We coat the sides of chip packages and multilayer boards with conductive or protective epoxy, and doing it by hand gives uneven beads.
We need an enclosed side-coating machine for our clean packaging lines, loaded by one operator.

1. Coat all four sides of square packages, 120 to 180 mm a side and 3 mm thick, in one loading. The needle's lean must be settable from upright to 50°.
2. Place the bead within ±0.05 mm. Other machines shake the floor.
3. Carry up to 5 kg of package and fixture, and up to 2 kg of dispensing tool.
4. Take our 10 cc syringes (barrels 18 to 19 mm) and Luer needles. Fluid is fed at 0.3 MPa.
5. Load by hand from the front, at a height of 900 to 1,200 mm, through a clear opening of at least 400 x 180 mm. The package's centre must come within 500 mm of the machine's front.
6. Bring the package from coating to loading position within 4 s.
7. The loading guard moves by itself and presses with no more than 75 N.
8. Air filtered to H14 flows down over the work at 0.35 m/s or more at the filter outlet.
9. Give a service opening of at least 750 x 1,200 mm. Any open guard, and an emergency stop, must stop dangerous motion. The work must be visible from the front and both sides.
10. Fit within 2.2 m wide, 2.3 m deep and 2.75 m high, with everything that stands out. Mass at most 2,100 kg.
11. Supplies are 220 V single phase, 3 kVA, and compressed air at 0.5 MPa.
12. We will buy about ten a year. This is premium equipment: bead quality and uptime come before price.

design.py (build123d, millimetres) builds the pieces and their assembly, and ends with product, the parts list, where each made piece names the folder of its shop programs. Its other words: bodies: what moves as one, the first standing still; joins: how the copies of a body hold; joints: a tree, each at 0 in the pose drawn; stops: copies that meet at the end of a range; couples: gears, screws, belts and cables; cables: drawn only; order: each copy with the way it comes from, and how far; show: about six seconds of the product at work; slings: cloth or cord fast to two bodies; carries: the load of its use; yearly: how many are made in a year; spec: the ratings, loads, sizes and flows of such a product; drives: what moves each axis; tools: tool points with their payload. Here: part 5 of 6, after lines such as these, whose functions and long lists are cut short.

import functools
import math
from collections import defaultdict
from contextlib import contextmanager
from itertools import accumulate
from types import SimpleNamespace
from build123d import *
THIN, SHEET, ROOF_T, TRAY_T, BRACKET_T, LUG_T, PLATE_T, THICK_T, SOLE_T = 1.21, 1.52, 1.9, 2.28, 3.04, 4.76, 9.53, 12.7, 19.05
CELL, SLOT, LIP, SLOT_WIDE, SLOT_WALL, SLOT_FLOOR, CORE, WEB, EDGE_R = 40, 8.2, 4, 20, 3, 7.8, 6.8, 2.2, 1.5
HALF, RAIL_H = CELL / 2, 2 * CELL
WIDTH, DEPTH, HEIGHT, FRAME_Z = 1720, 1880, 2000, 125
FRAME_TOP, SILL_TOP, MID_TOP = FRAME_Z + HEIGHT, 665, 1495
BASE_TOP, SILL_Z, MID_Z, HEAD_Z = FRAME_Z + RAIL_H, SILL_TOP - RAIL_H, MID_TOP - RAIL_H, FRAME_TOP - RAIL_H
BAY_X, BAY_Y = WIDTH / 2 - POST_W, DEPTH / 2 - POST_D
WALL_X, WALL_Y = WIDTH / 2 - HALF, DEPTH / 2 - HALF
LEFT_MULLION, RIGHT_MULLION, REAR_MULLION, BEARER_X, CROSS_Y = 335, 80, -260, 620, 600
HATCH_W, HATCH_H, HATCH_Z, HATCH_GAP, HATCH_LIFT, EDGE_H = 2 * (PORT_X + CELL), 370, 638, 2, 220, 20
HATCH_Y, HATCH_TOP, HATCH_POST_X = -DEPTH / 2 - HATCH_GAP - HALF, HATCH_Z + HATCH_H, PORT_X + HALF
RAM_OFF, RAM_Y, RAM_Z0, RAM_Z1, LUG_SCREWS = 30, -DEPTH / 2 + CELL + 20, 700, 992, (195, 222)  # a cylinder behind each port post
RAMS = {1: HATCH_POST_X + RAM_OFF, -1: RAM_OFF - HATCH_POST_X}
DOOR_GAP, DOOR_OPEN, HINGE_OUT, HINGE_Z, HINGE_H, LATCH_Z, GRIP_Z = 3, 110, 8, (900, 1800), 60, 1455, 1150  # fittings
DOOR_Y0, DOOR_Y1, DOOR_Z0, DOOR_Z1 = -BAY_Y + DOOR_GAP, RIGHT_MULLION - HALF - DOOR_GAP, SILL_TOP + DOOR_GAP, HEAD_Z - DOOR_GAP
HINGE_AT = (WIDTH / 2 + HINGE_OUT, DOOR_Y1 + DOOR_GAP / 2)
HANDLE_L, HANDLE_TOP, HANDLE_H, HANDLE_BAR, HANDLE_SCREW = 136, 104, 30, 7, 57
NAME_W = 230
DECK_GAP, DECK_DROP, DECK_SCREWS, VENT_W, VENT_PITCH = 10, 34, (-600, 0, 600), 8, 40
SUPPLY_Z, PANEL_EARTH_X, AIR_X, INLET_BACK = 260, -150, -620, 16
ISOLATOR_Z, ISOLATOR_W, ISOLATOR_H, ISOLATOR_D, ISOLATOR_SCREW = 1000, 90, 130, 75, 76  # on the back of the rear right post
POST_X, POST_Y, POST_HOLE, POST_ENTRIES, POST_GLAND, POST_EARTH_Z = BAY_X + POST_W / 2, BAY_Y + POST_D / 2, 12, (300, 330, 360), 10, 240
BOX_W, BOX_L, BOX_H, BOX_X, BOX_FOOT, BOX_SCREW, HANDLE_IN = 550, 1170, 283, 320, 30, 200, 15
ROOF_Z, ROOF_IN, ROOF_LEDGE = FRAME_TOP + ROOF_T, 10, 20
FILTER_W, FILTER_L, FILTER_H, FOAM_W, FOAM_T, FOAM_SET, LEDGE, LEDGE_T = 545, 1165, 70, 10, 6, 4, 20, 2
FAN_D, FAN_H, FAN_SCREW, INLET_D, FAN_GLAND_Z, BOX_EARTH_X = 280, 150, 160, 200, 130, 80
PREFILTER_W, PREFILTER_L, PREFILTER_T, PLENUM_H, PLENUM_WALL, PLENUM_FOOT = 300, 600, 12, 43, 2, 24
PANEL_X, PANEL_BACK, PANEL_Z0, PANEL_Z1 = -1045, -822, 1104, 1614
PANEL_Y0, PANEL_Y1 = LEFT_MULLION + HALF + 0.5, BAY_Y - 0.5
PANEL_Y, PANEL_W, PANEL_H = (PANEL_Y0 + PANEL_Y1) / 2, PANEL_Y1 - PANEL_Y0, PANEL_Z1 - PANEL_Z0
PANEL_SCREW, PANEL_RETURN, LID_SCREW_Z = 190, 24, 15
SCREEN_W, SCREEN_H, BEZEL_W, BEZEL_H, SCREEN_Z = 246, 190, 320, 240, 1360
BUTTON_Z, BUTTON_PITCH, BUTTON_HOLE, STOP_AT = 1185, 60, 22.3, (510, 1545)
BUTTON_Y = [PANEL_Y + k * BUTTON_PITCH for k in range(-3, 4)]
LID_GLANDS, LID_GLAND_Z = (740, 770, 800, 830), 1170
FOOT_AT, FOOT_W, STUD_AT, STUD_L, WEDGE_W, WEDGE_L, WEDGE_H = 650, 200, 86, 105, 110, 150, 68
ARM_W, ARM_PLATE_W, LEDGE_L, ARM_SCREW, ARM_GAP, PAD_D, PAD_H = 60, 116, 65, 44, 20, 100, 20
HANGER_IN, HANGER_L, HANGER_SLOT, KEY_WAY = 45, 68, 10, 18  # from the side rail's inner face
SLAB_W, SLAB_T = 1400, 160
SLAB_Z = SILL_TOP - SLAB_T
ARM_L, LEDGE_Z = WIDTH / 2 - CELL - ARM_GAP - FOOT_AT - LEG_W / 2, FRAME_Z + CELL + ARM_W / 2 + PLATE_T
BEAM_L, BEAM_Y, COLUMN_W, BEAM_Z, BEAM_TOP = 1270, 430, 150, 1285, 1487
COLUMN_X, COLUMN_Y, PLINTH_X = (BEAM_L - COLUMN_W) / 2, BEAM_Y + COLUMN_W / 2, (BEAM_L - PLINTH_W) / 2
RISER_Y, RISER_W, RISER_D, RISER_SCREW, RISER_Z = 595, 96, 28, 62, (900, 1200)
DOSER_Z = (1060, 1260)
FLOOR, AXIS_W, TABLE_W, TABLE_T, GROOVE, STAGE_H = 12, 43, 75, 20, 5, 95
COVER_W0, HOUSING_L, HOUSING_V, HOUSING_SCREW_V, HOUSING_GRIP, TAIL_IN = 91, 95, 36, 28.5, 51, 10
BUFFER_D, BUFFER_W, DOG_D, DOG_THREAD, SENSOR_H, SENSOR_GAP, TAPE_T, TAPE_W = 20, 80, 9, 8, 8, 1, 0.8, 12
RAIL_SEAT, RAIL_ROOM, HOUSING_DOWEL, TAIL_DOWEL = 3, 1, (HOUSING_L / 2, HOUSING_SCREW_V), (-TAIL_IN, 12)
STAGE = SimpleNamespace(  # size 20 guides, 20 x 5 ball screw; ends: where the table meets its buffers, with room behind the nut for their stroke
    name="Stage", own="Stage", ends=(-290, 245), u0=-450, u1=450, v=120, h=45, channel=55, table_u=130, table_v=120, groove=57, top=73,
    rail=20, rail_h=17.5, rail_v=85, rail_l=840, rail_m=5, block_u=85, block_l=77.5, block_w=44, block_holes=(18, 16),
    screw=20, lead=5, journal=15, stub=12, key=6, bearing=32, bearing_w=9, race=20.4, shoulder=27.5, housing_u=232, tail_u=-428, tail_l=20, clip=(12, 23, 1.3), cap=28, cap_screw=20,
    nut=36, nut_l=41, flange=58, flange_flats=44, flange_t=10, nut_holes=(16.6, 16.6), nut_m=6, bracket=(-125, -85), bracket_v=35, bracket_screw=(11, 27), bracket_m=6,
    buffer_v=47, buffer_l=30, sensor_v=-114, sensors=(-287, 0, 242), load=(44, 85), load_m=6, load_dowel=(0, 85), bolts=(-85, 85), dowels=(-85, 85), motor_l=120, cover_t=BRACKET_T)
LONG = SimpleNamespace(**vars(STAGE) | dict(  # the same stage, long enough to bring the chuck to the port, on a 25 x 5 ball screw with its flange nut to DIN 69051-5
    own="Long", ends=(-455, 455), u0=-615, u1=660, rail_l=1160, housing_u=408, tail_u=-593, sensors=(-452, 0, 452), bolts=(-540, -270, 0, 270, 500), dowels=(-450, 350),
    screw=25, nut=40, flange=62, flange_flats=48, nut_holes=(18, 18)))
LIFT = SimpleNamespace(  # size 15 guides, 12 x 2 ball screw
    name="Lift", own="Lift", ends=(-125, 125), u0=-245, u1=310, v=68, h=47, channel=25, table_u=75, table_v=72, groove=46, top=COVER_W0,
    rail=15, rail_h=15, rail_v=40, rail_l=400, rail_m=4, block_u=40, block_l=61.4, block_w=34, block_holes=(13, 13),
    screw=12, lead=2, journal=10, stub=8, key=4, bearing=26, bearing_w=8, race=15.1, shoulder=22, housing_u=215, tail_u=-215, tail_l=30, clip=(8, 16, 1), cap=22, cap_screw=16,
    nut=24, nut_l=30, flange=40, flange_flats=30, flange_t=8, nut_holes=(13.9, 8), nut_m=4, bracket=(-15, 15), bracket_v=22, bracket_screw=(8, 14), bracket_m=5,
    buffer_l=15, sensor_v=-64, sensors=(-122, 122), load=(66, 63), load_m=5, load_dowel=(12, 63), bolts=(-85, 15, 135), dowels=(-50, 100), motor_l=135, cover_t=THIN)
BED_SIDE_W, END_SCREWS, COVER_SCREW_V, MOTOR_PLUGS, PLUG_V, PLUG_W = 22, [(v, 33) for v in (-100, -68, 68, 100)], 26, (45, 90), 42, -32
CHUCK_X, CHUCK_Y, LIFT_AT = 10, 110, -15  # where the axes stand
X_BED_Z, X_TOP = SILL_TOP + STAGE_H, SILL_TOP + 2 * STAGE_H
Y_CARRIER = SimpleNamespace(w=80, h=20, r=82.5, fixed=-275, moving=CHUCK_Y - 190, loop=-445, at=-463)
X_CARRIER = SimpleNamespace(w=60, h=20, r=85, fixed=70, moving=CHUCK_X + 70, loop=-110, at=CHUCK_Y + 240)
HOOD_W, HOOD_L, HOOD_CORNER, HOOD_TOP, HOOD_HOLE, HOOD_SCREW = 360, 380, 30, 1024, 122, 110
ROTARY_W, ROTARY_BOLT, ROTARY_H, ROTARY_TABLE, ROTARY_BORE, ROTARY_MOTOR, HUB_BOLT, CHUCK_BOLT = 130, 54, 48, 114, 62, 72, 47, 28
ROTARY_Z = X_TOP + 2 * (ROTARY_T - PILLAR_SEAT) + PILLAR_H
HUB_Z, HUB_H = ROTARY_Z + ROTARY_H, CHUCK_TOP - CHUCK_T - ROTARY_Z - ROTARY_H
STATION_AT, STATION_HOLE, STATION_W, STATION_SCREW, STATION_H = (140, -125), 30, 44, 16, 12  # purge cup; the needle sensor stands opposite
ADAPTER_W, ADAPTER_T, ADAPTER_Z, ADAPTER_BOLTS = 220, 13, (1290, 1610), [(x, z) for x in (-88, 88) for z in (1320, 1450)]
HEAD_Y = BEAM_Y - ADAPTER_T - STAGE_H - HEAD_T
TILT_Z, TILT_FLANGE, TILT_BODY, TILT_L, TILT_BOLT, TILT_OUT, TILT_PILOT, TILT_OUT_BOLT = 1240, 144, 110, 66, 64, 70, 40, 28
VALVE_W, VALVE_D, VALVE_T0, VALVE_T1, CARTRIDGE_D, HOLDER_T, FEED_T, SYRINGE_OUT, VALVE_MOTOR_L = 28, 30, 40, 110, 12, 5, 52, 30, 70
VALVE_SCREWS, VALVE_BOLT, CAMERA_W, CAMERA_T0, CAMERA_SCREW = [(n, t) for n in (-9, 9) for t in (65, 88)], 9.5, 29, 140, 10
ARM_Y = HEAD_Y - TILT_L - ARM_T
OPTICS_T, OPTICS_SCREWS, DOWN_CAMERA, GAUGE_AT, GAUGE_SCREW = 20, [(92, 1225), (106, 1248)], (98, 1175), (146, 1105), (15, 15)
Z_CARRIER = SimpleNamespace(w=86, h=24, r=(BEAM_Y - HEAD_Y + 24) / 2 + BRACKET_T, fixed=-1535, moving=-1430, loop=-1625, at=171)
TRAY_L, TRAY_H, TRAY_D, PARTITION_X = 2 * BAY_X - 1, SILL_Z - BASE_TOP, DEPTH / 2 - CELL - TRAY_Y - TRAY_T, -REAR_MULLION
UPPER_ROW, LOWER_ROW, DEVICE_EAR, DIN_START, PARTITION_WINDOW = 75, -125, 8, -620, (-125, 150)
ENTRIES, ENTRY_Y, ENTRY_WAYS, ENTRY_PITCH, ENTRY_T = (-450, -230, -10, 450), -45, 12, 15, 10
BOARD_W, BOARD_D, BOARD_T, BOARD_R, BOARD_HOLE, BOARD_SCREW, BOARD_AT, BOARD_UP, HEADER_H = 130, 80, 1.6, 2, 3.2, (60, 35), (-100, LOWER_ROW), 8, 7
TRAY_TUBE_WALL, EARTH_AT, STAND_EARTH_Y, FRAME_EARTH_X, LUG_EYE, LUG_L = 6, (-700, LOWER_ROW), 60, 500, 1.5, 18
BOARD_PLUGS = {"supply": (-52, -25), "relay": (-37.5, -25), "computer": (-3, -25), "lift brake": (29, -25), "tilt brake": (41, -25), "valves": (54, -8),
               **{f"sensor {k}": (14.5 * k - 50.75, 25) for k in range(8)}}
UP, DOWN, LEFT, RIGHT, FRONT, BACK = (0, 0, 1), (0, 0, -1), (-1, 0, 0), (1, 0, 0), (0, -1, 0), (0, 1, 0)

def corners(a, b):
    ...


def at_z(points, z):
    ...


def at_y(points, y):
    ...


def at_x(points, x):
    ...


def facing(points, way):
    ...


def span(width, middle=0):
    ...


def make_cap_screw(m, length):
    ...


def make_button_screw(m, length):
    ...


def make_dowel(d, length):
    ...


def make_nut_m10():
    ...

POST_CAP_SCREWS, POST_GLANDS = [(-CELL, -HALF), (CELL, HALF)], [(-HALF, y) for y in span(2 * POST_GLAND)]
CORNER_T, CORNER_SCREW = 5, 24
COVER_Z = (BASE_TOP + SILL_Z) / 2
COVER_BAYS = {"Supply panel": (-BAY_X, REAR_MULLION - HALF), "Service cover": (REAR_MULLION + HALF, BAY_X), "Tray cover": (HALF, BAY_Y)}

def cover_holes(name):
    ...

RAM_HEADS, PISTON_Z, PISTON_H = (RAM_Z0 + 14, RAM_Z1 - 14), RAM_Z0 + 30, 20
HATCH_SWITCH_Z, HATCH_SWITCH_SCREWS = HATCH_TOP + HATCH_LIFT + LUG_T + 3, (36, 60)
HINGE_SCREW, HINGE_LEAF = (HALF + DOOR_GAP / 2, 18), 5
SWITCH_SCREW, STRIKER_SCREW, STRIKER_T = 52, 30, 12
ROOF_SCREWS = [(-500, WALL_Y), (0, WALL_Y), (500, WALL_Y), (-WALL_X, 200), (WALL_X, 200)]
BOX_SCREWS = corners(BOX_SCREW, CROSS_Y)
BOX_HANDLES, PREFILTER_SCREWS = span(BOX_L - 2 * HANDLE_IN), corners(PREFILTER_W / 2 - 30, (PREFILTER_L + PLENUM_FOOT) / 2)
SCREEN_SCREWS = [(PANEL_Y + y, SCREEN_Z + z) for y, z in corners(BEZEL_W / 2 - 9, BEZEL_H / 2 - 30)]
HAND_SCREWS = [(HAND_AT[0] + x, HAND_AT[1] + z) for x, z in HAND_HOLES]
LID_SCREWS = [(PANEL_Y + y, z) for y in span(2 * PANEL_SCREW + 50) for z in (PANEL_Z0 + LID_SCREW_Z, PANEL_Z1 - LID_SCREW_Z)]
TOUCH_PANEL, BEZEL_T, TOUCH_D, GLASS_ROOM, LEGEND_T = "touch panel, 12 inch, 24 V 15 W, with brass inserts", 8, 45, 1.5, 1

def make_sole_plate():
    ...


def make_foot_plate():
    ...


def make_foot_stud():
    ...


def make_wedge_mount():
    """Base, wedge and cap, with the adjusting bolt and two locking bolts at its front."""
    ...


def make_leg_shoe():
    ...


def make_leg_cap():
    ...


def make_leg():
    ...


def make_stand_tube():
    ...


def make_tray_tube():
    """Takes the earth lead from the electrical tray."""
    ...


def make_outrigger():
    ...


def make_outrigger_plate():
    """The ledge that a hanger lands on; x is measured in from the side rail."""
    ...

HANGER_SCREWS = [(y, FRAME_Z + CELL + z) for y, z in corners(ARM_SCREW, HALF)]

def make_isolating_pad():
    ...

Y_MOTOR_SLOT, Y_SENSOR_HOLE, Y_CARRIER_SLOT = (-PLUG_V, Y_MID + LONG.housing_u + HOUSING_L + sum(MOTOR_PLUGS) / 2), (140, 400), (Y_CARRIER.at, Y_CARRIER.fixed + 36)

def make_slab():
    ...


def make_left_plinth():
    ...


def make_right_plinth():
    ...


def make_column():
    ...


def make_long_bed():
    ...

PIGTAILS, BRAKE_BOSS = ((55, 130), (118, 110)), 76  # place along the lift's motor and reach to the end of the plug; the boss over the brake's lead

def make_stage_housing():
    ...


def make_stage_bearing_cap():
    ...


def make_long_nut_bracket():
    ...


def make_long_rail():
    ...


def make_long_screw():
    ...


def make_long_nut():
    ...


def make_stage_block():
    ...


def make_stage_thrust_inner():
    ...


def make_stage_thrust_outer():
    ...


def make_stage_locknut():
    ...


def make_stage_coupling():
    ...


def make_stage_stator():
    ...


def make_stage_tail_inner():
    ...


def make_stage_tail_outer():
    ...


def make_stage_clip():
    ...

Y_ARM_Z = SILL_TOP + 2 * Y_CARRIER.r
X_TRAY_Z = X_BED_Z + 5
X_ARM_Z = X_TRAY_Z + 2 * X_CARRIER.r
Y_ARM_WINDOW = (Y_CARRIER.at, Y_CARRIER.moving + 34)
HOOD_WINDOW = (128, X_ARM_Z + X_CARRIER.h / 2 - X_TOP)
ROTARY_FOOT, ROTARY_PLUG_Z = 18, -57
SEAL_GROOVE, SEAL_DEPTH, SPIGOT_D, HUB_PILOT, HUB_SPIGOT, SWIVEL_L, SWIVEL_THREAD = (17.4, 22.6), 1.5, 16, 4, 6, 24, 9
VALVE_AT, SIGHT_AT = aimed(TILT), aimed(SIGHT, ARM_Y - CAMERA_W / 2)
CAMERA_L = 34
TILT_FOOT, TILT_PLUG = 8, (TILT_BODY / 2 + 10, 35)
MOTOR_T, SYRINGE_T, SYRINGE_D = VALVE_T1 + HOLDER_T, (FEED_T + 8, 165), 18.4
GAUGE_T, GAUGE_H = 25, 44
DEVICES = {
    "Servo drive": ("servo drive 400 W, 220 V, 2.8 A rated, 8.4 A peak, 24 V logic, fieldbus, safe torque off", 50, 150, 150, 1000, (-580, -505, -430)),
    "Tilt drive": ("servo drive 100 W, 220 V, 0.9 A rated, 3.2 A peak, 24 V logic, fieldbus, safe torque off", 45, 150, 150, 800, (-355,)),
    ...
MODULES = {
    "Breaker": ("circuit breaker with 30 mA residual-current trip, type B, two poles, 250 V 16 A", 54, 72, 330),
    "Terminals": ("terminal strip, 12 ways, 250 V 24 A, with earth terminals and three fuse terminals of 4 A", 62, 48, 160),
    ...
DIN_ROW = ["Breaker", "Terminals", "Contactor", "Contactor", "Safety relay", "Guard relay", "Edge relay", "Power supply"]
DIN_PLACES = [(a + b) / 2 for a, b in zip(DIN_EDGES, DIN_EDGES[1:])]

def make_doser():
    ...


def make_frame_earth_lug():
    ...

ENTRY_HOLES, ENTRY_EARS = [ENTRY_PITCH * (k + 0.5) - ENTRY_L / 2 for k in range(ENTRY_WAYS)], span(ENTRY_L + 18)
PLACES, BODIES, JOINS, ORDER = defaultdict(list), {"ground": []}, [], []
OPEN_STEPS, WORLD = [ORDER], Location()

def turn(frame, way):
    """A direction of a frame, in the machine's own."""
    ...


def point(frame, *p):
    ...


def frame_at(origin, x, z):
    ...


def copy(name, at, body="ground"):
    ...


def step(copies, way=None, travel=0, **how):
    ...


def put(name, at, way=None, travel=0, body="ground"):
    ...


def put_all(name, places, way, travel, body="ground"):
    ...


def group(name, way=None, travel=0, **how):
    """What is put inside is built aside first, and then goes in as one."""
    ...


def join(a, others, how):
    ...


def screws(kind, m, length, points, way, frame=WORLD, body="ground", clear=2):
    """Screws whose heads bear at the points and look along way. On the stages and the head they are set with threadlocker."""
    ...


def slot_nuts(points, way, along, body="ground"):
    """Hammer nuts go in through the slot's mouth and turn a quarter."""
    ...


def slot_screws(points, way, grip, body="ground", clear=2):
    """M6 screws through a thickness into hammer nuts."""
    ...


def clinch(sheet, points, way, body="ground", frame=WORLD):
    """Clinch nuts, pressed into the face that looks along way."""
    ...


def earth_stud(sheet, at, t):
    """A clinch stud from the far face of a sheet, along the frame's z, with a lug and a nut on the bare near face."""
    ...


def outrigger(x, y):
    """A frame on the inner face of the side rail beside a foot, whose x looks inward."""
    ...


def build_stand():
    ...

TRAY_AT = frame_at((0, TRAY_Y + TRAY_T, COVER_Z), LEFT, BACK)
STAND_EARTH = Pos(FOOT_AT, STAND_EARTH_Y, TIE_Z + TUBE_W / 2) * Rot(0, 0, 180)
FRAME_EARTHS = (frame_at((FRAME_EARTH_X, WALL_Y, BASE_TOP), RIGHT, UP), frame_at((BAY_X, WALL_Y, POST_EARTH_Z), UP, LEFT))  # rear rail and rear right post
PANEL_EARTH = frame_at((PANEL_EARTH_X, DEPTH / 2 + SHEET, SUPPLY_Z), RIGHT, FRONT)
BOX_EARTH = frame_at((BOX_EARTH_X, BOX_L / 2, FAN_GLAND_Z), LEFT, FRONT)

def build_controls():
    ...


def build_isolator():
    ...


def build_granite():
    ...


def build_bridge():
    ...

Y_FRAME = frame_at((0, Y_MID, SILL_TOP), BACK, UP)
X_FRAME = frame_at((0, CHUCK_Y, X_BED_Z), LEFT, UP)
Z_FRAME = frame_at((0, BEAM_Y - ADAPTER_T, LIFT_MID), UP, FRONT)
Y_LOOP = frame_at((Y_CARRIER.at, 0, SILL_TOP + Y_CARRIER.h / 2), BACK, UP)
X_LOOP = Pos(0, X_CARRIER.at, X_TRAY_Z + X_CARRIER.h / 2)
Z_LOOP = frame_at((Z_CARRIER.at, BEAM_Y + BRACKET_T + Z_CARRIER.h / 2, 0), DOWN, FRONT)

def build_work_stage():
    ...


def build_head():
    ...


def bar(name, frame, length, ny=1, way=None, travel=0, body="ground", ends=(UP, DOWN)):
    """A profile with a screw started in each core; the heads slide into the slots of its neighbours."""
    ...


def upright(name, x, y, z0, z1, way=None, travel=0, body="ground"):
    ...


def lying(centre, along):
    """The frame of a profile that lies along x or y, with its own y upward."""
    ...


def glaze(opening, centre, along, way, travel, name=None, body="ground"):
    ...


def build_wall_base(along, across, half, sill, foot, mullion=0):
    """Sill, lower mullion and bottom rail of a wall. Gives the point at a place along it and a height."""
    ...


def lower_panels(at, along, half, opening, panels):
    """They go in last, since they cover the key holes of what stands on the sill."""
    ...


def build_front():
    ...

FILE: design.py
def build_rear():
    """Its two mullions are staggered, so that each has a key hole of its own."""
    at = build_wall_base(RIGHT, WALL_Y, BAY_X, "Port rail", "Port rail", REAR_MULLION)
    upright("Wall mullion", 0, WALL_Y, SILL_TOP, HEAD_Z, RIGHT, BAY_X + 60)
    bar("Top end rail", lying(at(0, HEAD_Z + CELL), RIGHT), 2 * BAY_X, 2, RIGHT, BAY_X + 60)
    for k in (-1, 1):
        glaze("Rear", at(k * (BAY_X + HALF) / 2, (SILL_TOP + HEAD_Z) / 2), RIGHT, (k, 0, 0), BAY_X + 40)


def build_left():
    at, middle = build_wall_base(BACK, -WALL_X, BAY_Y, "Left sill", "Side rail"), (LEFT_MULLION + HALF + BAY_Y) / 2
    with group("box bay", BACK, BAY_Y):
        upright("Left mullion", -WALL_X, LEFT_MULLION, SILL_TOP, HEAD_Z)
        for z, way in ((PANEL_Z0 - HALF, DOWN), (PANEL_Z1 + HALF, UP)):
            bar("Box crossbar", lying(at(middle, z), BACK), BAY_Y - LEFT_MULLION - HALF, 1, way, 500)
    bar("Left top rail", lying(at(0, HEAD_Z + CELL), BACK), 2 * BAY_Y, 2, FRONT, BAY_Y)
    glaze("Left", at((LEFT_MULLION - HALF - BAY_Y) / 2, (SILL_TOP + HEAD_Z) / 2), BACK, FRONT, 2 * BAY_Y)
    glaze("Underbox", at(middle, (SILL_TOP + PANEL_Z0 - CELL) / 2), BACK, BACK, BAY_Y)
    glaze("Overbox", at(middle, (PANEL_Z1 + CELL + HEAD_Z) / 2), BACK, BACK, BAY_Y)
    lower_panels(at, BACK, BAY_Y, "Side", ["Side panel"] * 2)


def build_right():
    at = build_wall_base(BACK, WALL_X, BAY_Y, "Right sill", "Side rail")
    upright("Wall mullion", WALL_X, RIGHT_MULLION, SILL_TOP, HEAD_Z, BACK, BAY_Y)
    bar("Right top rail", lying(at(0, HEAD_Z + CELL), BACK), 2 * BAY_Y, 2, FRONT, BAY_Y)
    glaze("Right", at((RIGHT_MULLION + HALF + BAY_Y) / 2, (SILL_TOP + HEAD_Z) / 2), BACK, BACK, BAY_Y + 40)
    lower_panels(at, BACK, BAY_Y, "Side", ["Side panel"])


def build_roof_grid():
    """From right to left, so that each bearer's key holes lie open when the cross bearers on its right are screwed to it."""
    z = FRAME_TOP - HALF
    for k in (1, 0, -1):
        bar("Roof bearer", lying((k * BEARER_X, 0, HEAD_Z + CELL), BACK), DEPTH - 2 * CELL, 2, *((BACK, DEPTH) if k < 1 else ()))
        for y in span(2 * CROSS_Y) * (k > -1):
            bar("Cross bearer", lying(((k - 0.5) * BEARER_X, y, z), RIGHT), BEARER_X - CELL, 1, LEFT, 50, ends=(DOWN,))
            a, b = k * BEARER_X - HALF, y - HALF
            feet = {LEFT: (a, b - CORNER_SCREW, z), FRONT: (a - CORNER_SCREW, b, z)}
            for way, foot in feet.items():
                slot_nuts([foot], way, BACK if way is LEFT else RIGHT)
            put("Corner bracket", Pos(a, b, z) * Rot(0, 0, 180), UP, 50)
            for way, foot in feet.items():
                slot_screws([foot], way, CORNER_T, clear=2 * CELL)


def build_door():
    y, z, inner, body = (DOOR_Y0 + DOOR_Y1) / 2, (DOOR_Z0 + DOOR_Z1) / 2, WIDTH / 2 - CELL, "door"
    latch = [(inner, DOOR_Y0 + HALF, b) for b in span(2 * STRIKER_SCREW, LATCH_Z)]
    leaves = [[(WIDTH / 2, HINGE_AT[1] + k * HINGE_SCREW[0], b) for h in HINGE_Z for b in span(2 * HINGE_SCREW[1], h)] for k in (-1, 1)]
    switch = [(inner - HALF, -BAY_Y, b) for b in span(2 * SWITCH_SCREW, LATCH_Z)]
    slot_nuts(switch, BACK, UP)
    put("Door switch", Pos(inner - HALF, -BAY_Y, LATCH_Z), BACK, 30)
    slot_screws(switch, BACK, 4)
    slot_nuts(leaves[1], RIGHT, UP)
    with group("door", RIGHT, 100):
        put("Hinge stile", Pos(WALL_X, DOOR_Y1 - HALF, z), body=body)
        glaze("Door", (WALL_X, y, z), BACK, FRONT, 20, body=body)
        put("Latch stile", Pos(WALL_X, DOOR_Y0 + HALF, z), FRONT, 20, body)
        for level, way in ((DOOR_Z0 + HALF, DOWN), (DOOR_Z1 - HALF, UP)):
            bar("Door rail", lying((WALL_X, y, level), BACK), DOOR_Y1 - DOOR_Y0 - 2 * CELL, 1, way, 60, body)
        put("Handle", frame_at((WIDTH / 2, DOOR_Y0 + HALF, GRIP_Z), UP, RIGHT), RIGHT, 20, body)
        screws("Button", 4, 35, [(WALL_X - SLOT_FLOOR, DOOR_Y0 + HALF, b) for b in span(2 * HANDLE_SCREW, GRIP_Z)], LEFT, body=body)
        slot_nuts(latch, LEFT, UP, body)
        put("Door striker", Pos(inner, DOOR_Y0 + HALF, LATCH_Z), LEFT, 20, body)
        slot_screws(latch, LEFT, 4, body)
        slot_nuts(leaves[0], RIGHT, UP, body)
    for h in HINGE_Z:
        step([copy("Fixed leaf", Pos(*HINGE_AT, h)), copy("Moving leaf", Pos(*HINGE_AT, h), body)], RIGHT, 50)
    slot_screws(leaves[0], RIGHT, HINGE_LEAF, body)
    slot_screws(leaves[1], RIGHT, HINGE_LEAF)


def build_hatch_drive():
    inner = -DEPTH / 2 + CELL
    for (k, x), name in zip(RAMS.items(), ("Hatch lug", "Left hatch lug")):
        feet, lug = [(k * HATCH_POST_X, inner, z) for z in RAM_HEADS], [(k * a, HATCH_Y, HATCH_TOP) for a in LUG_SCREWS]
        slot_nuts(feet, BACK, UP)
        step([copy("Hatch cylinder", Pos(x, RAM_Y, 0)), copy("Hatch rod", Pos(x, RAM_Y, 0), "hatch")], BACK, 60)
        slot_screws(feet, BACK, 4)
        put("Nut M8", Pos(x, RAM_Y, HATCH_TOP - 6.8), UP, 40, "hatch")
        slot_nuts(lug, UP, RIGHT, "hatch")
        step([copy(name, Pos(0, 0, HATCH_TOP), "hatch")], path=[[0, 0, 40], [-100 * k, 0, 0], [0, -200, 0]])
        slot_screws(lug, UP, LUG_T, "hatch")
        put("Nut M8", Pos(x, RAM_Y, HATCH_TOP + LUG_T), UP, 30, "hatch")
    join(put("Safety edge", Pos(0, HATCH_Y, HATCH_TOP), FRONT, 60, "hatch"), "Hatch rail-2", "glue")
    switch = [(HATCH_POST_X, inner, HATCH_SWITCH_Z + z) for z in HATCH_SWITCH_SCREWS]
    slot_nuts(switch, BACK, UP)
    put("Hatch switch", Pos(HATCH_POST_X, inner, HATCH_SWITCH_Z), BACK, 30)
    slot_screws(switch, BACK, 4)


def through_panel(name, nut_name, points, way, grip, x=UP):
    """Fittings that go through a panel from the side that way looks to, each with a nut behind."""
    across, behind = x if way[2] == 0 else RIGHT, [-v for v in way]
    put_all(name, [frame_at(p, across, way) for p in points], way, 50)
    put_all(nut_name, [frame_at(Vector(p) - Vector(way) * grip, across, behind) for p in points], behind, 50)


def build_control_box():
    face = lambda y, z, out=0: frame_at((PANEL_X - out, y, z), FRONT, LEFT)
    feet = {way: [(-WALL_X, PANEL_Y + y, z) for y in span(2 * PANEL_SCREW)] for way, z in ((UP, PANEL_Z0), (DOWN, PANEL_Z1))}
    for way, points in feet.items():
        slot_nuts(points, way, BACK)
    with group("control box", LEFT, 100):
        box = put("Control box", WORLD)
        clinch(box, at_y(HAND_SCREWS, PANEL_Y1 - SHEET), FRONT)
        for k, (way, points) in enumerate(feet.items()):
            with group("control box end", [-v for v in way], 40):
                end = put("Control box end", frame_at((0, PANEL_Y, points[0][2]), RIGHT, way))
                clinch(end, at_x(LID_SCREWS[k::2], PANEL_BACK - SHEET), LEFT)
            join(box, end, "weld")
        join(*step([copy(name, face(PANEL_Y, SCREEN_Z)) for name in ("Touch panel", "Touch glass")], LEFT, 60), "glue")
        screws("Button", 4, 6, at_x(SCREEN_SCREWS, PANEL_X + SHEET), RIGHT)
        put_all("Legend plate", [face(y, BUTTON_Z) for y in BUTTON_Y], LEFT, 20)
        through_panel("Push button", "Nut M22", [(PANEL_X - LEGEND_T, y, BUTTON_Z) for y in BUTTON_Y], LEFT, LEGEND_T + SHEET)
        put("Stop guard", face(*STOP_AT), LEFT, 20)
        through_panel("Stop button", "Nut M22", [(PANEL_X - 2, *STOP_AT)], LEFT, 2 + SHEET)
    for way, points in feet.items():
        step([copy("Button screw M6x10", at) for at in facing([Vector(p) + Vector(way) * SHEET for p in points], way)], path=[[40 * v for v in way], [150, 0, 0]])
    with group("control box lid", RIGHT, 60):
        put("Control box lid", Pos(PANEL_BACK, 0, 0))
        through_panel("Small gland", "Nut M12", [(PANEL_BACK + SHEET, y, LID_GLAND_Z) for y in LID_GLANDS], RIGHT, SHEET)
    screws("Button", 4, 8, at_x(LID_SCREWS, PANEL_BACK + SHEET), RIGHT, clear=120)
    put("Hand hole cover", Pos(0, PANEL_Y1 + SHEET, 0), BACK, 30)
    screws("Button", 4, 6, at_y(HAND_SCREWS, PANEL_Y1 + SHEET), BACK)

def build_enclosure():
    """It is built on the floor, and lowered over the machine on slings round its roof bearers until the hangers land on the outriggers."""
    with group("enclosure", UP, 2000):
        with group("roof grid"):
            build_roof_grid()
        for name, build in (("front wall", build_front), ("rear wall", build_rear)):
            with group(name, RIGHT, WIDTH):
                build()
        for (x, y), name in zip(corners(POST_X, POST_Y), ("Front left post", "Rear left post", "Front right post", "Rear right post")):
            put(name, Pos(x, y, FRAME_Z + HEIGHT / 2), UP, HEIGHT + 50)
        for name, build in (("left wall", build_left), ("right wall", build_right)):
            with group(name, UP, HEIGHT + 50):
                build()
        for name, wall, angle in (("End deck", DEPTH, 0), ("Side deck", WIDTH, 90), ("End deck", DEPTH, 180), ("Side deck", WIDTH, 270)):
            frame = Rot(0, 0, angle) * Pos(0, CELL - wall / 2, SILL_TOP)
            points, inward = [point(frame, x, 0, -HALF) for x in DECK_SCREWS], turn(frame, BACK)
            slot_nuts(points, inward, turn(frame, RIGHT))
            put(name, frame, DOWN, 700)
            slot_screws(points, inward, SHEET)
        build_hatch_drive()
        build_door()
        build_control_box()
        build_controls()
        build_isolator()
        join(put("Name plate", frame_at((BAY_X - NAME_W / 2, -DEPTH / 2, SILL_Z + CELL), RIGHT, FRONT), FRONT, 60), "Port rail-1", "glue")
        hangers = [outrigger(x, y) for x, y in corners(FOOT_AT, FOOT_AT)]
        for at in hangers:
            points, way = [point(at, 0, y, z) for y, z in HANGER_SCREWS], turn(at, RIGHT)
            slot_nuts(points, way, BACK)
            put("Hanger", at, DOWN, 100)
            slot_screws(points, way, LUG_T)
    for at in hangers:
        screws("Cap", 8, 16, [(HANGER_IN, y, LEDGE_Z + LUG_T) for y in span(2 * ARM_SCREW)], UP, at, clear=500)


def build_covers():
    for name, bay in COVER_BAYS.items():
        centre, along, way = ((WIDTH / 2, sum(bay) / 2), BACK, RIGHT) if name == "Tray cover" else ((sum(bay) / 2, DEPTH / 2), LEFT, BACK)
        frame = frame_at((*centre, COVER_Z), along, way)
        points = [point(frame, x, y, 0) for x, y in cover_holes(name)]
        slot_nuts(points, way, along)
        if name == "Tray cover":
            put(name, frame, way, 60)
        else:
            with group(name.lower(), way, 80):
                cover = put(name, frame)
                if name == "Service cover":
                    earth_stud(cover, PANEL_EARTH, SHEET)
                else:
                    through_panel("Air inlet", "Nut M20", [(AIR_X, DEPTH / 2 + SHEET, SUPPLY_Z)], BACK, SHEET)
        slot_screws(points, way, SHEET)


def build_roof():
    with group("post cap", UP, 30):
        put("Post cap", Pos(POST_X, POST_Y, FRAME_TOP))
        through_panel("Small gland", "Nut M12", [(POST_X + x, POST_Y + y, FRAME_TOP + BRACKET_T) for x, y in POST_GLANDS], UP, BRACKET_T)
    screws("Button", 8, 20, at_z(POST_CAP_SCREWS, FRAME_TOP + BRACKET_T), UP, Pos(POST_X, POST_Y, 0))
    feet = [(k * BOX_X + x, y, FRAME_TOP) for k in (-1, 1) for x, y in BOX_SCREWS]
    slot_nuts(feet, UP, RIGHT)
    for k in (1, -1):
        points = [(k * x, k * y, FRAME_TOP) for x, y in ROOF_SCREWS]
        slot_nuts(points[:3], UP, RIGHT)
        slot_nuts(points[3:], UP, BACK)
        put("Roof sheet", Pos(0, 0, FRAME_TOP) * Rot(0, 0, 90 - 90 * k), UP, 30)
        slot_screws(points, UP, ROOF_T)
    for x in span(2 * BOX_X):
        at, top = Pos(x, 0, ROOF_Z), ROOF_Z + BOX_H
        seal = put("Filter seal", at, UP, 20)
        join(seal, ["Roof sheet-1", "Roof sheet-2"], "glue")
        join(put("Filter", at * Pos(0, 0, FOAM_SET), UP, 40), seal, "rests")  # the box's ledges clamp it onto the foam
        with group("roof box", UP, 120):
            box = put("Roof box", at)
            for k in (-1, 1):
                with group("roof box side", (k, 0, 0), 40):
                    side = put("Roof box side", at * frame_at((k * (BOX_W / 2 - SHEET), 0, 0), (0, k, 0), (k, 0, 0)))
                    ledge = put("Filter ledge", at * frame_at((k * (BOX_W / 2 - SHEET), 0, FOAM_SET + FILTER_H), (-k, 0, 0), (0, k, 0)), (-k, 0, 0), 20)
                join(side, [box, ledge], "weld")
            put_all("Handle", [Pos(x, y, top) for y in BOX_HANDLES], UP, 20)
            screws("Button", 4, 8, [(x + a, y, top - SHEET) for a in span(2 * HANDLE_SCREW) for y in BOX_HANDLES], DOWN)
            through_panel("Small gland", "Nut M12", [(x, BOX_L / 2, ROOF_Z + FAN_GLAND_Z)], BACK, SHEET)
            earth_stud(box, at * BOX_EARTH, SHEET)
            clinch(box, at_z(PREFILTER_SCREWS, BOX_H - SHEET), DOWN, frame=at)
            put("Fan", Pos(x, 0, top - SHEET), DOWN, 320)
            screws("Button", 6, 16, at_z(corners(FAN_SCREW, FAN_SCREW), BOX_H), UP, at)
            put("Prefilter", Pos(x, 0, top), UP, 50)
            screws("Button", 4, 8, at_z(PREFILTER_SCREWS, BOX_H + PLENUM_WALL), UP, at)
    slot_screws(feet, UP, ROOF_T + SHEET)


build_stand()
build_granite()
STAGES = list(build_work_stage())
build_bridge()
STAGES.append(build_head())
build_enclosure()
build_covers()
build_roof()

# ---------------------------------------------------------------- cables and tubes

# Rails
#   220 V AC 16 A: inlet, isolator, breaker with 30 mA trip, line filter, terminals. From there two contactors in series feed the four servo drives
#     (3 x 400 W and 100 W, 28 A peak at their outputs). The 24 V supply and both fans (110 W each) have a 4 A fuse each, and stay on after a stop.
#   24 V DC 20 A in four fused ways, all of which stay on, so that the fieldbus and the positions outlast a stop or an open guard:
#     computer with touch panel, cameras and doser 3.6 A; rotary drive 3.7 A and valve drive 1 A; logic of the four servo drives 2 A and light drive 1 A;
#     board 0.9 A and the three safety relays, with the contactors' coils and the dump valve, 1 A.
#   Earth: inlet, earth terminals. From there to the tray, its cover, the stand, the rear rail, the rear right post, each motor and each roof box.
#   Air 0.5 MPa: inlet, regulator; then doser (syringe), and through the dump valve the valve island (two hatch cylinders, chuck vacuum).
#     The hatch shuts at 0.18 MPa and opens at 0.03 MPa, since its own weight brings it down.
# Loads
#   Y, X, Z motors: servo drives 1, 2, 3, each with a 4 x 0.75 mm2 power cable (8.4 A peak) and an encoder cable.
#   B motor: tilt drive. C motor: rotary drive. Auger: valve drive, power and encoder in one cable.
#   Z and B brakes, 24 V 0.35 A: board outputs 1 and 2, through their drives' brake terminals and a pair in the power cables.
#   Hatch and vacuum valves: board outputs 3 and 4. Eight limit and home sensors: board inputs, passed on to the computer.
#   Cameras, height gauge, needle sensor, doser, touch panel, six buttons, pressure switch and the relays' signal contacts: computer. Ring light: light drive.
#   Stop button and door switch: safety relay. It drops both contactors, the guard relay's supply, the hatch valve's rail and the dump valve,
#     so that the hatch sinks on its throttles. Only the first push button, outside the guard, resets it, through the contactors' mirror contacts.
#   Hatch switch: guard relay, which opens the safe-torque-off inputs of all five axis drives, the valve drive's enable and the brakes' rail.
#   Safety edge: edge relay, whose contact is in the hatch valve's rail too: the valve springs back and the hatch opens.

CABLES = []
MAINS, EARTH, POWER, SIGNAL, LOW, AIR = "black rubber", "#9db81f plastic", "#d06a1c plastic", "#55585a plastic", "#27408b plastic", "#8fb6d4 plastic"
BEND = 3.5  # diameters
UNDER_SLAB, TRAY_LEVEL, DECK_SLIT = SLAB_Z - 20, BEAM_TOP + 6, (SLAB_W + DECK_GAP) / 2
LANES = {air: iter([x + a for x in ENTRIES if (x > PARTITION_X) == air for a in ENTRY_HOLES]) for air in (False, True)}  # the entries' free ways
BREAKER, TERMINALS, FIRST, SECOND, RELAY, GUARD, EDGE_RELAY, SUPPLY = range(len(DIN_ROW))


def cable(d, finish, *way):
    """way: corners as (x, y, z), with a fourth number for a radius of its own; a name says which body carries the corners after it."""
    body, marks = "ground", []
    for item in way:
        if isinstance(item, str):
            body = item
        else:
            marks.append((body, Vector(*item[:3]), item[3] if len(item) > 3 else BEND * d))
    legs = [b[1] - a[1] for a, b in zip(marks, marks[1:])]
    heads = [leg.normalized() for leg in legs]
    cuts = [0] + [mark[2] * math.tan(math.radians(a.get_angle(b)) / 2) for mark, a, b in zip(marks[1:], heads, heads[1:])] + [0]
    room = [min(1, (leg.length - 1) / max(a + b, 1)) for leg, a, b in zip(legs, cuts, cuts[1:])]
    through = [(marks[0][0], marks[0][1], heads[0])]
    for k, (body, at, _) in enumerate(marks[1:-1]):
        cut = cuts[k + 1] * min(room[k], room[k + 1])
        through += [(body, at - heads[k] * cut, heads[k])] + [(body, at + heads[k + 1] * cut, heads[k + 1])] * (cut > 0.5)
    through.append((marks[-1][0], marks[-1][1], heads[-1]))
    CABLES.append({"d": d, "finish": finish, "through": [[b, [round(v, 2) for v in p], [round(v, 3) for v in h]] for b, p, h in through]})


def socket(name, along=0, number=0):
    """A place on the plug strip of a unit, in the tray's frame."""
    return DEVICES[name][5][number], UPPER_ROW + along, DEVICES[name][3]


def terminal(number, side, along=0):
    """A terminal on the lower (-1) or upper (1) shoulder of a unit on the rail."""
    return DIN_PLACES[number] + along, LOWER_ROW + 33 * side, 0.65 * MODULES[DIN_ROW[number]][2]


def plug(name):
    return BOARD_AT[0] + BOARD_PLUGS[name][0], BOARD_AT[1] + BOARD_PLUGS[name][1], BOARD_UP - TRAY_T + BOARD_T + HEADER_H


def on_tray(*places):
    return [point(TRAY_AT, *p) for p in places]


def out_from(start, *more, level=None):
    """From a socket out over the units, and across to further places on that level."""
    level = level or 178 + 7 * (len(CABLES) % 5)
    return on_tray(start, *[(*p[:2], level) for p in (start, *more)])


def up_from(start, level, x, y):
    """From a socket through the next free way of an entry, up to a level under the slab, and across to x and y."""
    lane = next(LANES[start[0] > PARTITION_X]), ENTRY_Y
    a, b, z = point(TRAY_AT, *lane, -170)
    square = [(a, y, level)] * (min(abs(x - a), abs(y - b)) > 60)
    return [*out_from(start, lane), (a, b, z), (a, b, level), *square, (x, y, level)]


def link(d, finish, a, b):
    cable(d, finish, *out_from(a, b), *on_tray(b))


def in_carrier(c, frame, lane, base, axis):
    """Along a carrier, from the mouth of its fixed end to that of its moving end."""
    place = lambda u, w: point(frame, u, lane, w)
    return [base, place(c.fixed, 0), (*place(c.loop - c.r, 0), c.r), axis, (*place(c.loop - c.r, 2 * c.r), c.r), place(c.moving, 2 * c.r)]


def wire_tray():
    hollow, inside = POST_X - HALF, BAY_X - 45
    cable(9, MAINS, (hollow, DEPTH / 2 + 20, ISOLATOR_Z), (hollow, POST_Y, ISOLATOR_Z), (hollow, POST_Y, POST_ENTRIES[0]),
          (inside, POST_Y, POST_ENTRIES[0]), *out_from(terminal(BREAKER, 1))[::-1])
    link(4, EARTH, terminal(TERMINALS, -1, -27), (EARTH_AT[0] + LUG_L - 5, EARTH_AT[1], 5.5))
    for k, (at, t) in enumerate(((FRAME_EARTHS[0], 0), (FRAME_EARTHS[1], 0), (PANEL_EARTH, SHEET))):
        cable(4, EARTH, *out_from(terminal(TERMINALS, -1, -20 + 6 * k)), point(at, LUG_L + 45, 0, t + 30), point(at, LUG_L + 20, 0, t + 3), point(at, LUG_L, 0, t + 3))
    near = point(STAND_EARTH, LUG_L + 70, 0, 3)
    cable(4, EARTH, *up_from(terminal(TERMINALS, 1, -27), 300, *near[:2]), near, point(STAND_EARTH, LUG_L, 0, 3))
    link(8, MAINS, terminal(BREAKER, -1), socket("Line filter", -35))
    link(8, MAINS, socket("Line filter", 35), terminal(TERMINALS, 1, 22))
    link(8, MAINS, terminal(TERMINALS, -1, 10), terminal(FIRST, -1, 10))
    link(6, MAINS, terminal(TERMINALS, -1, 22), terminal(SUPPLY, -1, -20))
    link(6, MAINS, terminal(FIRST, 1, -5), terminal(SECOND, 1, 5))
    drives = [("Servo drive", 0), ("Servo drive", 1), ("Servo drive", 2), ("Tilt drive", 0)]

    def chain(d, finish, start, units, along, step):
        """From a terminal to the first of some units, and on from each to the next."""
        ends = [start] + [socket(name, along + step * k, number) for name, number in units for k in (0, 1)]
        for a, b in zip(ends[::2], ends[1::2]):
            link(d, finish, a, b)

    chain(7, MAINS, terminal(SECOND, -1), drives, 56, 9)
    chain(5, SIGNAL, socket("Computer", 28), [("Rotary drive", 0), *drives[::-1]], 28, 7)  # fieldbus
    chain(4, LOW, terminal(SUPPLY, 1, 30), [("Light drive", 0), *drives[::-1]], 42, 6)  # logic
    chain(5, LOW, terminal(SUPPLY, 1, 20), [("Rotary drive", 0), ("Valve drive", 0)], 14, 6)
    chain(4, LOW, terminal(GUARD, 1, -2), [("Valve drive", 0), ("Rotary drive", 0), *drives[::-1]], -2, -6)  # enable and safe torque off
    link(5, LOW, terminal(SUPPLY, 1, 10), socket("Computer", 64))
    link(5, LOW, terminal(SUPPLY, -1, 10), plug("supply"))
    link(5, LOW, terminal(SUPPLY, -1, 0), terminal(RELAY, -1, 8))
    link(4, LOW, terminal(SUPPLY, -1, 20), terminal(EDGE_RELAY, -1, 8))
    link(4, LOW, terminal(RELAY, -1, -8), terminal(GUARD, -1, 8))
    link(4, LOW, terminal(RELAY, -1, -4), terminal(SECOND, -1, -15))  # coil and mirror contact
    link(4, LOW, terminal(RELAY, -1, 0), terminal(FIRST, -1, -15))
    link(4, LOW, terminal(RELAY, -1, 4), terminal(EDGE_RELAY, -1, 0))  # the hatch valve's rail passes both relays
    for relay, along in ((GUARD, -4), (EDGE_RELAY, 4)):
        link(4, LOW, terminal(relay, -1, -6), (plug("relay")[0] + along, *plug("relay")[1:]))
    for k, relay in enumerate((RELAY, GUARD, EDGE_RELAY)):
        link(3, SIGNAL, terminal(relay, 1, 9), socket("Computer", -68 + 4 * k))
    link(8, SIGNAL, socket("Computer", 52), plug("computer"))
    link(5, SIGNAL, socket("Computer", 20), socket("Valve drive", 32))
    link(5, SIGNAL, socket("Computer", 12), socket("Light drive", 12))
    link(4, LOW, plug("lift brake"), socket("Servo drive", 14, 2))
    link(4, LOW, plug("tilt brake"), socket("Tilt drive", 14))
    for k, (d, finish, a, b) in enumerate(((4, SIGNAL, socket("Computer", 44), socket("Regulator", -22)), (4, LOW, terminal(RELAY, 1, 5), socket("Dump valve", -28)),
                                           (5, LOW, plug("valves"), socket("Valve island", -46)))):
        lane = PARTITION_WINDOW[0] + 15 - 15 * k
        cable(d, finish, *out_from(a, (a[0] + 60, lane), (b[0] - 20, lane), b, level=PARTITION_WINDOW[1]), *on_tray(b))
    cable(8, AIR, (AIR_X, DEPTH / 2 + SHEET + 14, SUPPLY_Z), (AIR_X, DEPTH / 2 - 45, SUPPLY_Z), *out_from(socket("Regulator", -8), level=180)[::-1])
    link(8, AIR, socket("Regulator", 22), socket("Dump valve", 25))
    link(8, AIR, socket("Dump valve", 0), socket("Valve island", 42))


def wire_work_stage():
    c, low, inboard, mouth = Y_CARRIER, X_BED_Z - 44, 26, X_CARRIER.fixed + 45
    tray = X_TRAY_Z + X_CARRIER.h / 2
    for k, (u, d, finish) in enumerate(zip(MOTOR_PLUGS, (7, 6), (POWER, SIGNAL))):
        end = point(Y_FRAME, LONG.housing_u + HOUSING_L + u, PLUG_V, PLUG_W)
        cable(d, finish, *up_from(socket("Servo drive", -20 - 20 * k, 0), 420 + 8 * k, *end[:2]), end)

    def to_x_bed(start, level, lane, low=low):
        """Up through the slab, round the Y carrier and down under the X bed."""
        x, rise, drop = c.at - lane, Y_CARRIER_SLOT[1], Y_ARM_WINDOW[1]
        return [*up_from(start, level, x, rise), (x, rise, SILL_TOP + c.h / 2), *in_carrier(c, Y_LOOP, lane, "ground", "y"), (x, drop, Y_ARM_Z + c.h / 2), (x, drop, low)]

    def to_x_tray(start, level, lane, back):
        """On under the X bed, set inboard to clear the left plinth, and up behind it."""
        x, drop = c.at - lane, Y_ARM_WINDOW[1]
        return [*to_x_bed(start, level, lane), (x, drop + 46, low), (x + inboard, drop + 96, low), (x + inboard, back, low), (x + inboard, back, tray)]

    for k, (u, d, finish) in enumerate(zip(MOTOR_PLUGS, (7, 6), (POWER, SIGNAL))):
        (x, y, z), lane = point(X_FRAME, STAGE.housing_u + HOUSING_L + u, PLUG_V, PLUG_W), -25.5 + 7 * k
        under = z - 26 - 8 * k
        cable(d, finish, *to_x_bed(socket("Servo drive", -20 - 20 * k, 1), 436 + 8 * k, lane, under), (c.at - lane, y - 50 - 20 * k, under), (x, y - 50 + 20 * k, under), (x, y, under), (x, y, z))
    sensor = lambda frame, s, k: point(frame, s.sensors[k] - 8, s.sensor_v, s.h + RAIL_SEAT + SENSOR_H / 2)
    for k in range(len(STAGE.sensors)):
        x, y, z = sensor(Y_FRAME, LONG, k)
        lane, floor = Y_SENSOR_HOLE[0] + 5 - 5 * k, SILL_TOP + 2
        cable(3, SIGNAL, *up_from(plug(f"sensor {k}"), 414, lane, Y_SENSOR_HOLE[1]), (lane, Y_SENSOR_HOLE[1], floor + 2), (lane, y - 14, floor), (lane, y - 14, z), (x, y - 14, z), (x, y, z))
        x, y, z = sensor(X_FRAME, STAGE, k)
        lane, back = 8 + 4 * k, CHUCK_Y + STAGE.v + 24 - 4 * k
        cable(3, SIGNAL, *to_x_tray(plug(f"sensor {k + 3}"), 452 + 4 * k, lane, back), (x + 14, back, tray), (x + 14, back, z), (x + 14, y, z), (x, y, z))
    level, face, plug_z = X_ARM_Z + X_CARRIER.h / 2, CHUCK_X + ROTARY_MOTOR + 34, ROTARY_Z + ROTARY_PLUG_Z
    swivel = [(CHUCK_X + HOOD_WINDOW[0], CHUCK_Y + 55, plug_z), (CHUCK_X, CHUCK_Y + 55, plug_z), (CHUCK_X, CHUCK_Y, plug_z), (CHUCK_X, CHUCK_Y, HUB_Z - HUB_PILOT - SWIVEL_L)]
    motor = lambda y: [(face + 40, y + 45, plug_z), (face + 40, y, plug_z), (face, y, plug_z)]
    x, y = CHUCK_X - STATION_AT[0] + 11, CHUCK_Y - STATION_AT[1] + 5
    station = [(CHUCK_X + HOOD_WINDOW[0] - 10.5, y, HOOD_TOP - 40), (x, y, HOOD_TOP - 40), (x, y, HOOD_TOP)]
    loads = ((4, SIGNAL, socket("Computer", 4), 21, station), (6, AIR, socket("Valve island", -34), 2, swivel),
             (6, POWER, socket("Rotary drive", -20), -5, motor(CHUCK_Y + 10)), (5, SIGNAL, socket("Rotary drive", -35), -12, motor(CHUCK_Y - 10)))
    for k, (d, finish, start, lane, end) in enumerate(loads, -1):
        across = 7 * k - 7
        back, y, x = CHUCK_Y + STAGE.v + 50 - 7 * k, X_CARRIER.at + across, CHUCK_X + HOOD_WINDOW[0] + 3.5 + across
        cable(d, finish, *to_x_tray(start, 464 + 7 * k, lane, back), (mouth + across, back, tray), (mouth + across, y, tray),
              *in_carrier(X_CARRIER, X_LOOP, across, "y", "x"), (x, y, level), (x, CHUCK_Y + 130, level), *end)


def wire_head():
    c, rear, mouth = Z_CARRIER, RISER_Y + 2, Z_LOOP.position.Y
    front = mouth - 2 * c.r
    for k, ((u, reach), d, finish) in enumerate(zip(PIGTAILS, (7, 6), (POWER, SIGNAL))):
        x, y, z = point(Z_FRAME, LIFT.housing_u + HOUSING_L + u, reach, AXIS_W)
        riser, level, out = COLUMN_X - 30 + 9 * k, TRAY_LEVEL + 14 + 8 * k, x - 28 - 30 * k
        cable(d, finish, *up_from(socket("Servo drive", -20 - 20 * k, 2), 420 + 8 * k, riser, rear), (riser, rear, level), (out, rear, level), (out, rear, z), (out, y, z), (x, y, z))
    for k, u in enumerate(LIFT.sensors):
        x, y, z = point(Z_FRAME, u - 8, LIFT.sensor_v, LIFT.h + RAIL_SEAT + SENSOR_H / 2)
        riser, level, out, over = COLUMN_X - 40 + 4 * k, TRAY_LEVEL + 4 + 4 * k, x + 22 + 4 * k, ADAPTER_Z[1] + 20
        cable(3, SIGNAL, *up_from(plug(f"sensor {k + 6}"), 410 + 4 * k, riser, rear), (riser, rear, level), (out, rear, level), (out, rear, over), (out, y + 34, over),
              (out, y + 34, z - 14), (out, y, z - 14), (x, y, z - 14), (x, y, z))

    def tool(frame, t, y, k):
        """A slack loop over the tilt unit, to the back of a tool."""
        over, ahead = TILT_Z + 125 + 6 * k, ARM_Y - 18 - 8 * k
        return [(c.at + 8 * k + 8, ahead, over), (-20, ahead, over), "b", (-95 - 12 * k, ahead, TILT_Z + 30), point(frame, 0, y, t + 32), point(frame, 0, y, t)]

    tilt = lambda x, z: [(x, HEAD_Y - TILT_PLUG[1], z), (x, HEAD_Y - TILT_PLUG[1], TILT_Z + TILT_PLUG[0])]
    drop = lambda x, y, z: [(x, y, TILT_Z + 40), (x, y, z)]
    loads = [  # diameter, finish, where it starts, the level at which it leaves the carrier's line, and its last corners
        (7, POWER, socket("Tilt drive", -20), TILT_Z + 110, tilt(10, TILT_Z + 110)),
        (6, SIGNAL, socket("Tilt drive", -40), TILT_Z + 100, tilt(-10, TILT_Z + 100)),
        (5, SIGNAL, socket("Computer", -10), TILT_Z + 85, drop(DOWN_CAMERA[0], HEAD_Y - OPTICS_T - CAMERA_W / 2, DOWN_CAMERA[1] + CAMERA_L + 8)),
        (3, LOW, socket("Light drive", -20), TILT_Z + 80, drop(DOWN_CAMERA[0] + 19, HEAD_Y - OPTICS_T - CAMERA_W / 2, DOWN_CAMERA[1] - 62)),
        (4, SIGNAL, socket("Computer", -20), TILT_Z + 75, drop(GAUGE_AT[0], HEAD_Y - OPTICS_T - GAUGE_T / 2, GAUGE_AT[1] + GAUGE_H / 2)),
        (5, SIGNAL, socket("Valve drive", -20), TILT_Z + 125, tool(VALVE_AT, MOTOR_T + VALVE_MOTOR_L, 0, 0)),
        (5, SIGNAL, socket("Computer", -30), TILT_Z + 131, tool(SIGHT_AT, CAMERA_T0 + CAMERA_L + 8, 0, 1)),
        (4, AIR, None, TILT_Z + 137, tool(VALVE_AT, SYRINGE_T[1] + 5, -SYRINGE_OUT, 2)),
    ]
    doser = BEAM_L / 2 + 48
    for k, (d, finish, start, level, end) in enumerate(loads):
        lane, riser, y = 27 - 7.5 * k, COLUMN_X + 26 - 9 * k, RISER_Y - 5
        x, run = c.at - lane, mouth + 50 + 7 * (len(loads) - 1 - k)
        if start:
            first = [*up_from(start, 436 + 7 * k, riser, y), (riser, y, TRAY_LEVEL + 22), (riser, run, TRAY_LEVEL)]
        else:
            first = [(doser, run + 10, DOSER_Z[1] - 20), (DECK_SLIT, run + 10, DOSER_Z[1] - 20), (DECK_SLIT, run, BEAM_TOP + 50), (doser - 70, run, BEAM_TOP + 50), (riser, run, TRAY_LEVEL)]
        cable(d, finish, *first, (x, run, TRAY_LEVEL), (x, mouth, TRAY_LEVEL), *in_carrier(c, Z_LOOP, lane, "ground", "z"), (x, front, level), *end)
    for k, (d, finish, start) in enumerate(((6, AIR, socket("Regulator", 8)), (5, SIGNAL, socket("Computer", -40)))):
        y, z = COLUMN_Y - 4 + 8 * k, DOSER_Z[0] + 20 + 30 * k
        cable(d, finish, *up_from(start, UNDER_SLAB + 8 * k, DECK_SLIT, y), (DECK_SLIT, y, z), (doser, y, z))

def wire_enclosure():
    backs, (reset, *buttons) = PANEL_X + 39, BUTTON_Y
    loads = ((terminal(RELAY, 1, -9), (backs, reset, BUTTON_Z + 5)), (socket("Computer", -47), (PANEL_X + TOUCH_D, PANEL_Y, SCREEN_Z)),
             (socket("Computer", -54), (backs, buttons[-1], BUTTON_Z + 5)), (terminal(RELAY, 1, -4), (backs - 1, *STOP_AT)))
    for k, (y, (start, end)) in enumerate(zip(LID_GLANDS, loads)):
        rise, inner = 470 + 10 * k, PANEL_BACK - 50 - 15 * k
        cable(6, SIGNAL, *up_from(start, UNDER_SLAB - 14 + 7 * k, -DECK_SLIT, rise), (-DECK_SLIT, rise, SILL_TOP + 40), (PANEL_BACK + 55, y, SILL_TOP + 60), (PANEL_BACK + 55, y, LID_GLAND_Z),
              (inner, y, LID_GLAND_Z), (inner - 45, *end[1:]), end)
    for a, b in zip(buttons, buttons[1:]):
        cable(3, LOW, (backs, a + 4, BUTTON_Z), (backs + 20, a + 4, BUTTON_Z), (backs + 20, b - 4, BUTTON_Z), (backs, b - 4, BUTTON_Z))
    x, y = WIDTH / 2 - CELL - 30, -BAY_Y + 20
    cable(5, SIGNAL, *up_from(terminal(RELAY, 1, 1), UNDER_SLAB + 14, DECK_SLIT, -FOOT_AT + 100), (DECK_SLIT, -FOOT_AT + 100, SILL_TOP + 12), (x, y, SILL_TOP + 4), (x, y, LATCH_Z - SWITCH_SCREW + 10))
    x, y, z = RAMS[1] + 50, RAM_Y + 20, HATCH_SWITCH_Z + 13
    cable(5, SIGNAL, *up_from(terminal(GUARD, 1, -8), UNDER_SLAB + 7, x, y), (x, y, z + 20), (x - 35, y - 24, z + 20), (HATCH_POST_X + 13, y - 24, z))
    top, lug_x, over = HATCH_TOP + HATCH_LIFT / 2, sum(LUG_SCREWS) / 2, HATCH_TOP + LUG_T + 2  # the edge's lead hangs in a loop from half the hatch's stroke
    cable(4, SIGNAL, *up_from(terminal(EDGE_RELAY, 1, -4), UNDER_SLAB, x, y + 10), (x, y + 10, top), (x - 10, y + 50, top), (x - 10, y + 50, HATCH_TOP - 80),
          "hatch", (lug_x, y + 30, HATCH_TOP - 80), (lug_x, y + 30, over), (lug_x, HATCH_Y + 6, over))
    for j, x in enumerate(RAMS.values()):
        for k, z in enumerate(RAM_HEADS):
            y = RAM_Y + 42 + 10 * k
            cable(6, AIR, *up_from(socket("Valve island", -20 + 24 * k + 10 * j), UNDER_SLAB - 7 + 7 * k, x + 10, y), (x + 10, y, z), (x + 10, RAM_Y + 15, z))
    for k, x in enumerate(span(2 * BOX_X)):  # up the hollow of the rear right post
        level, post_x, post_y, lane, entry = ROOF_Z + FAN_GLAND_Z, POST_X - HALF, POST_Y - POST_GLANDS[k][1], BOX_L / 2 + 100 - 10 * k, POST_ENTRIES[k + 1]
        cable(6, MAINS, *out_from(terminal(TERMINALS, 1, 8 * k - 8)), (BAY_X - 45, POST_Y, entry), (post_x, POST_Y, entry), (post_x, post_y, entry + 60),
              (post_x, post_y, FRAME_TOP + 60), (post_x - 70, post_y - 60, FRAME_TOP + 50), (post_x - 120, lane, ROOF_Z + 4), (x, lane, ROOF_Z + 4), (x, lane, level),
              (x, FAN_SCREW + 60, level), (x, FAN_SCREW + 15, level + 3))
        lug = Pos(x, 0, ROOF_Z) * BOX_EARTH
        cable(4, EARTH, (x + 10, FAN_SCREW + 15, level + 3), (x + 10, BOX_L / 2 - 40, level), point(lug, LUG_L + 25, 0, SHEET + 3), point(lug, LUG_L, 0, SHEET + 3))


wire_tray()
wire_work_stage()
wire_head()
wire_enclosure()


# ---------------------------------------------------------------- the machine

if __name__ == "__main__":
    assembly = Compound(children=[
        *[at * make_leg() for at in PLACES["Leg"]],  # Leg
        *[at * make_outrigger() for at in PLACES["Outrigger"]],  # Outrigger
        *[at * make_leg_shoe() for at in PLACES["Leg shoe"]],  # Leg shoe
        *[at * make_leg_cap() for at in PLACES["Leg cap"]],  # Leg cap
        *[at * make_outrigger_plate() for at in PLACES["Outrigger plate"]],  # Outrigger plate
        *[at * make_stand_tube() for at in PLACES["Stand tube"]],  # Stand tube
        *[at * make_tray_tube() for at in PLACES["Tray tube"]],  # Tray tube
        *[at * make_sole_plate() for at in PLACES["Sole plate"]],  # Sole plate
        *[at * make_foot_stud() for at in PLACES["Foot stud"]],  # Foot stud
        *[at * make_nut_m10() for at in PLACES["Nut M10"]],  # Nut M10
        *[at * make_wedge_mount() for at in PLACES["Wedge mount"]],  # Wedge mount
        *[at * make_foot_plate() for at in PLACES["Foot plate"]],  # Foot plate
        *[at * make_cap_screw(8, 20) for at in PLACES["Cap screw M8x20"]],  # Cap screw M8x20
        *[at * make_frame_earth_lug() for at in PLACES["Frame earth lug"]],  # Frame earth lug
        *[at * make_button_screw(6, 10) for at in PLACES["Button screw M6x10"]],  # Button screw M6x10
        *[at * make_isolating_pad() for at in PLACES["Isolating pad"]],  # Isolating pad
        *[at * make_slab() for at in PLACES["Slab"]],  # Slab
        *[at * make_left_plinth() for at in PLACES["Left plinth"]],  # Left plinth
        *[at * make_column() for at in PLACES["Column"]],  # Column
        *[at * make_cap_screw(12, 160) for at in PLACES["Cap screw M12x160"]],  # Cap screw M12x160
        *[at * make_right_plinth() for at in PLACES["Right plinth"]],  # Right plinth
        *[at * make_doser() for at in PLACES["Doser"]],  # Doser
        *[at * make_long_bed() for at in PLACES["Long bed"]],  # Long bed
        *[at * make_dowel(6, 20) for at in PLACES["Dowel 6x20"]],  # Dowel 6x20
        *[at * make_cap_screw(6, 25) for at in PLACES["Cap screw M6x25"]],  # Cap screw M6x25
        *[at * make_long_rail() for at in PLACES["Long rail"]],  # Long rail
        *[at * make_cap_screw(5, 20) for at in PLACES["Cap screw M5x20"]],  # Cap screw M5x20
        *[at * make_stage_block() for at in PLACES["Stage block"]],  # Stage block
        *[at * make_long_screw() for at in PLACES["Long screw"]],  # Long screw
        *[at * make_long_nut() for at in PLACES["Long nut"]],  # Long nut
        *[at * make_long_nut_bracket() for at in PLACES["Long nut bracket"]],  # Long nut bracket
        *[at * make_cap_screw(6, 20) for at in PLACES["Cap screw M6x20"]],  # Cap screw M6x20
        *[at * make_stage_tail_outer() for at in PLACES["Stage tail outer"]],  # Stage tail outer
        *[at * make_stage_tail_inner() for at in PLACES["Stage tail inner"]],  # Stage tail inner
        *[at * make_stage_clip() for at in PLACES["Stage clip"]],  # Stage clip
        *[at * make_stage_bearing_cap() for at in PLACES["Stage bearing cap"]],  # Stage bearing cap
        *[at * make_stage_thrust_outer() for at in PLACES["Stage thrust outer"]],  # Stage thrust outer
        *[at * make_stage_thrust_inner() for at in PLACES["Stage thrust inner"]],  # Stage thrust inner
        *[at * make_stage_locknut() for at in PLACES["Stage locknut"]],  # Stage locknut
        *[at * make_stage_housing() for at in PLACES["Stage housing"]],  # Stage housing
        *[at * make_cap_screw(4, 16) for at in PLACES["Cap screw M4x16"]],  # Cap screw M4x16
        *[at * make_stage_coupling() for at in PLACES["Stage coupling"]],  # Stage coupling
        *[at * make_stage_stator() for at in PLACES["Stage stator"]],  # Stage stator
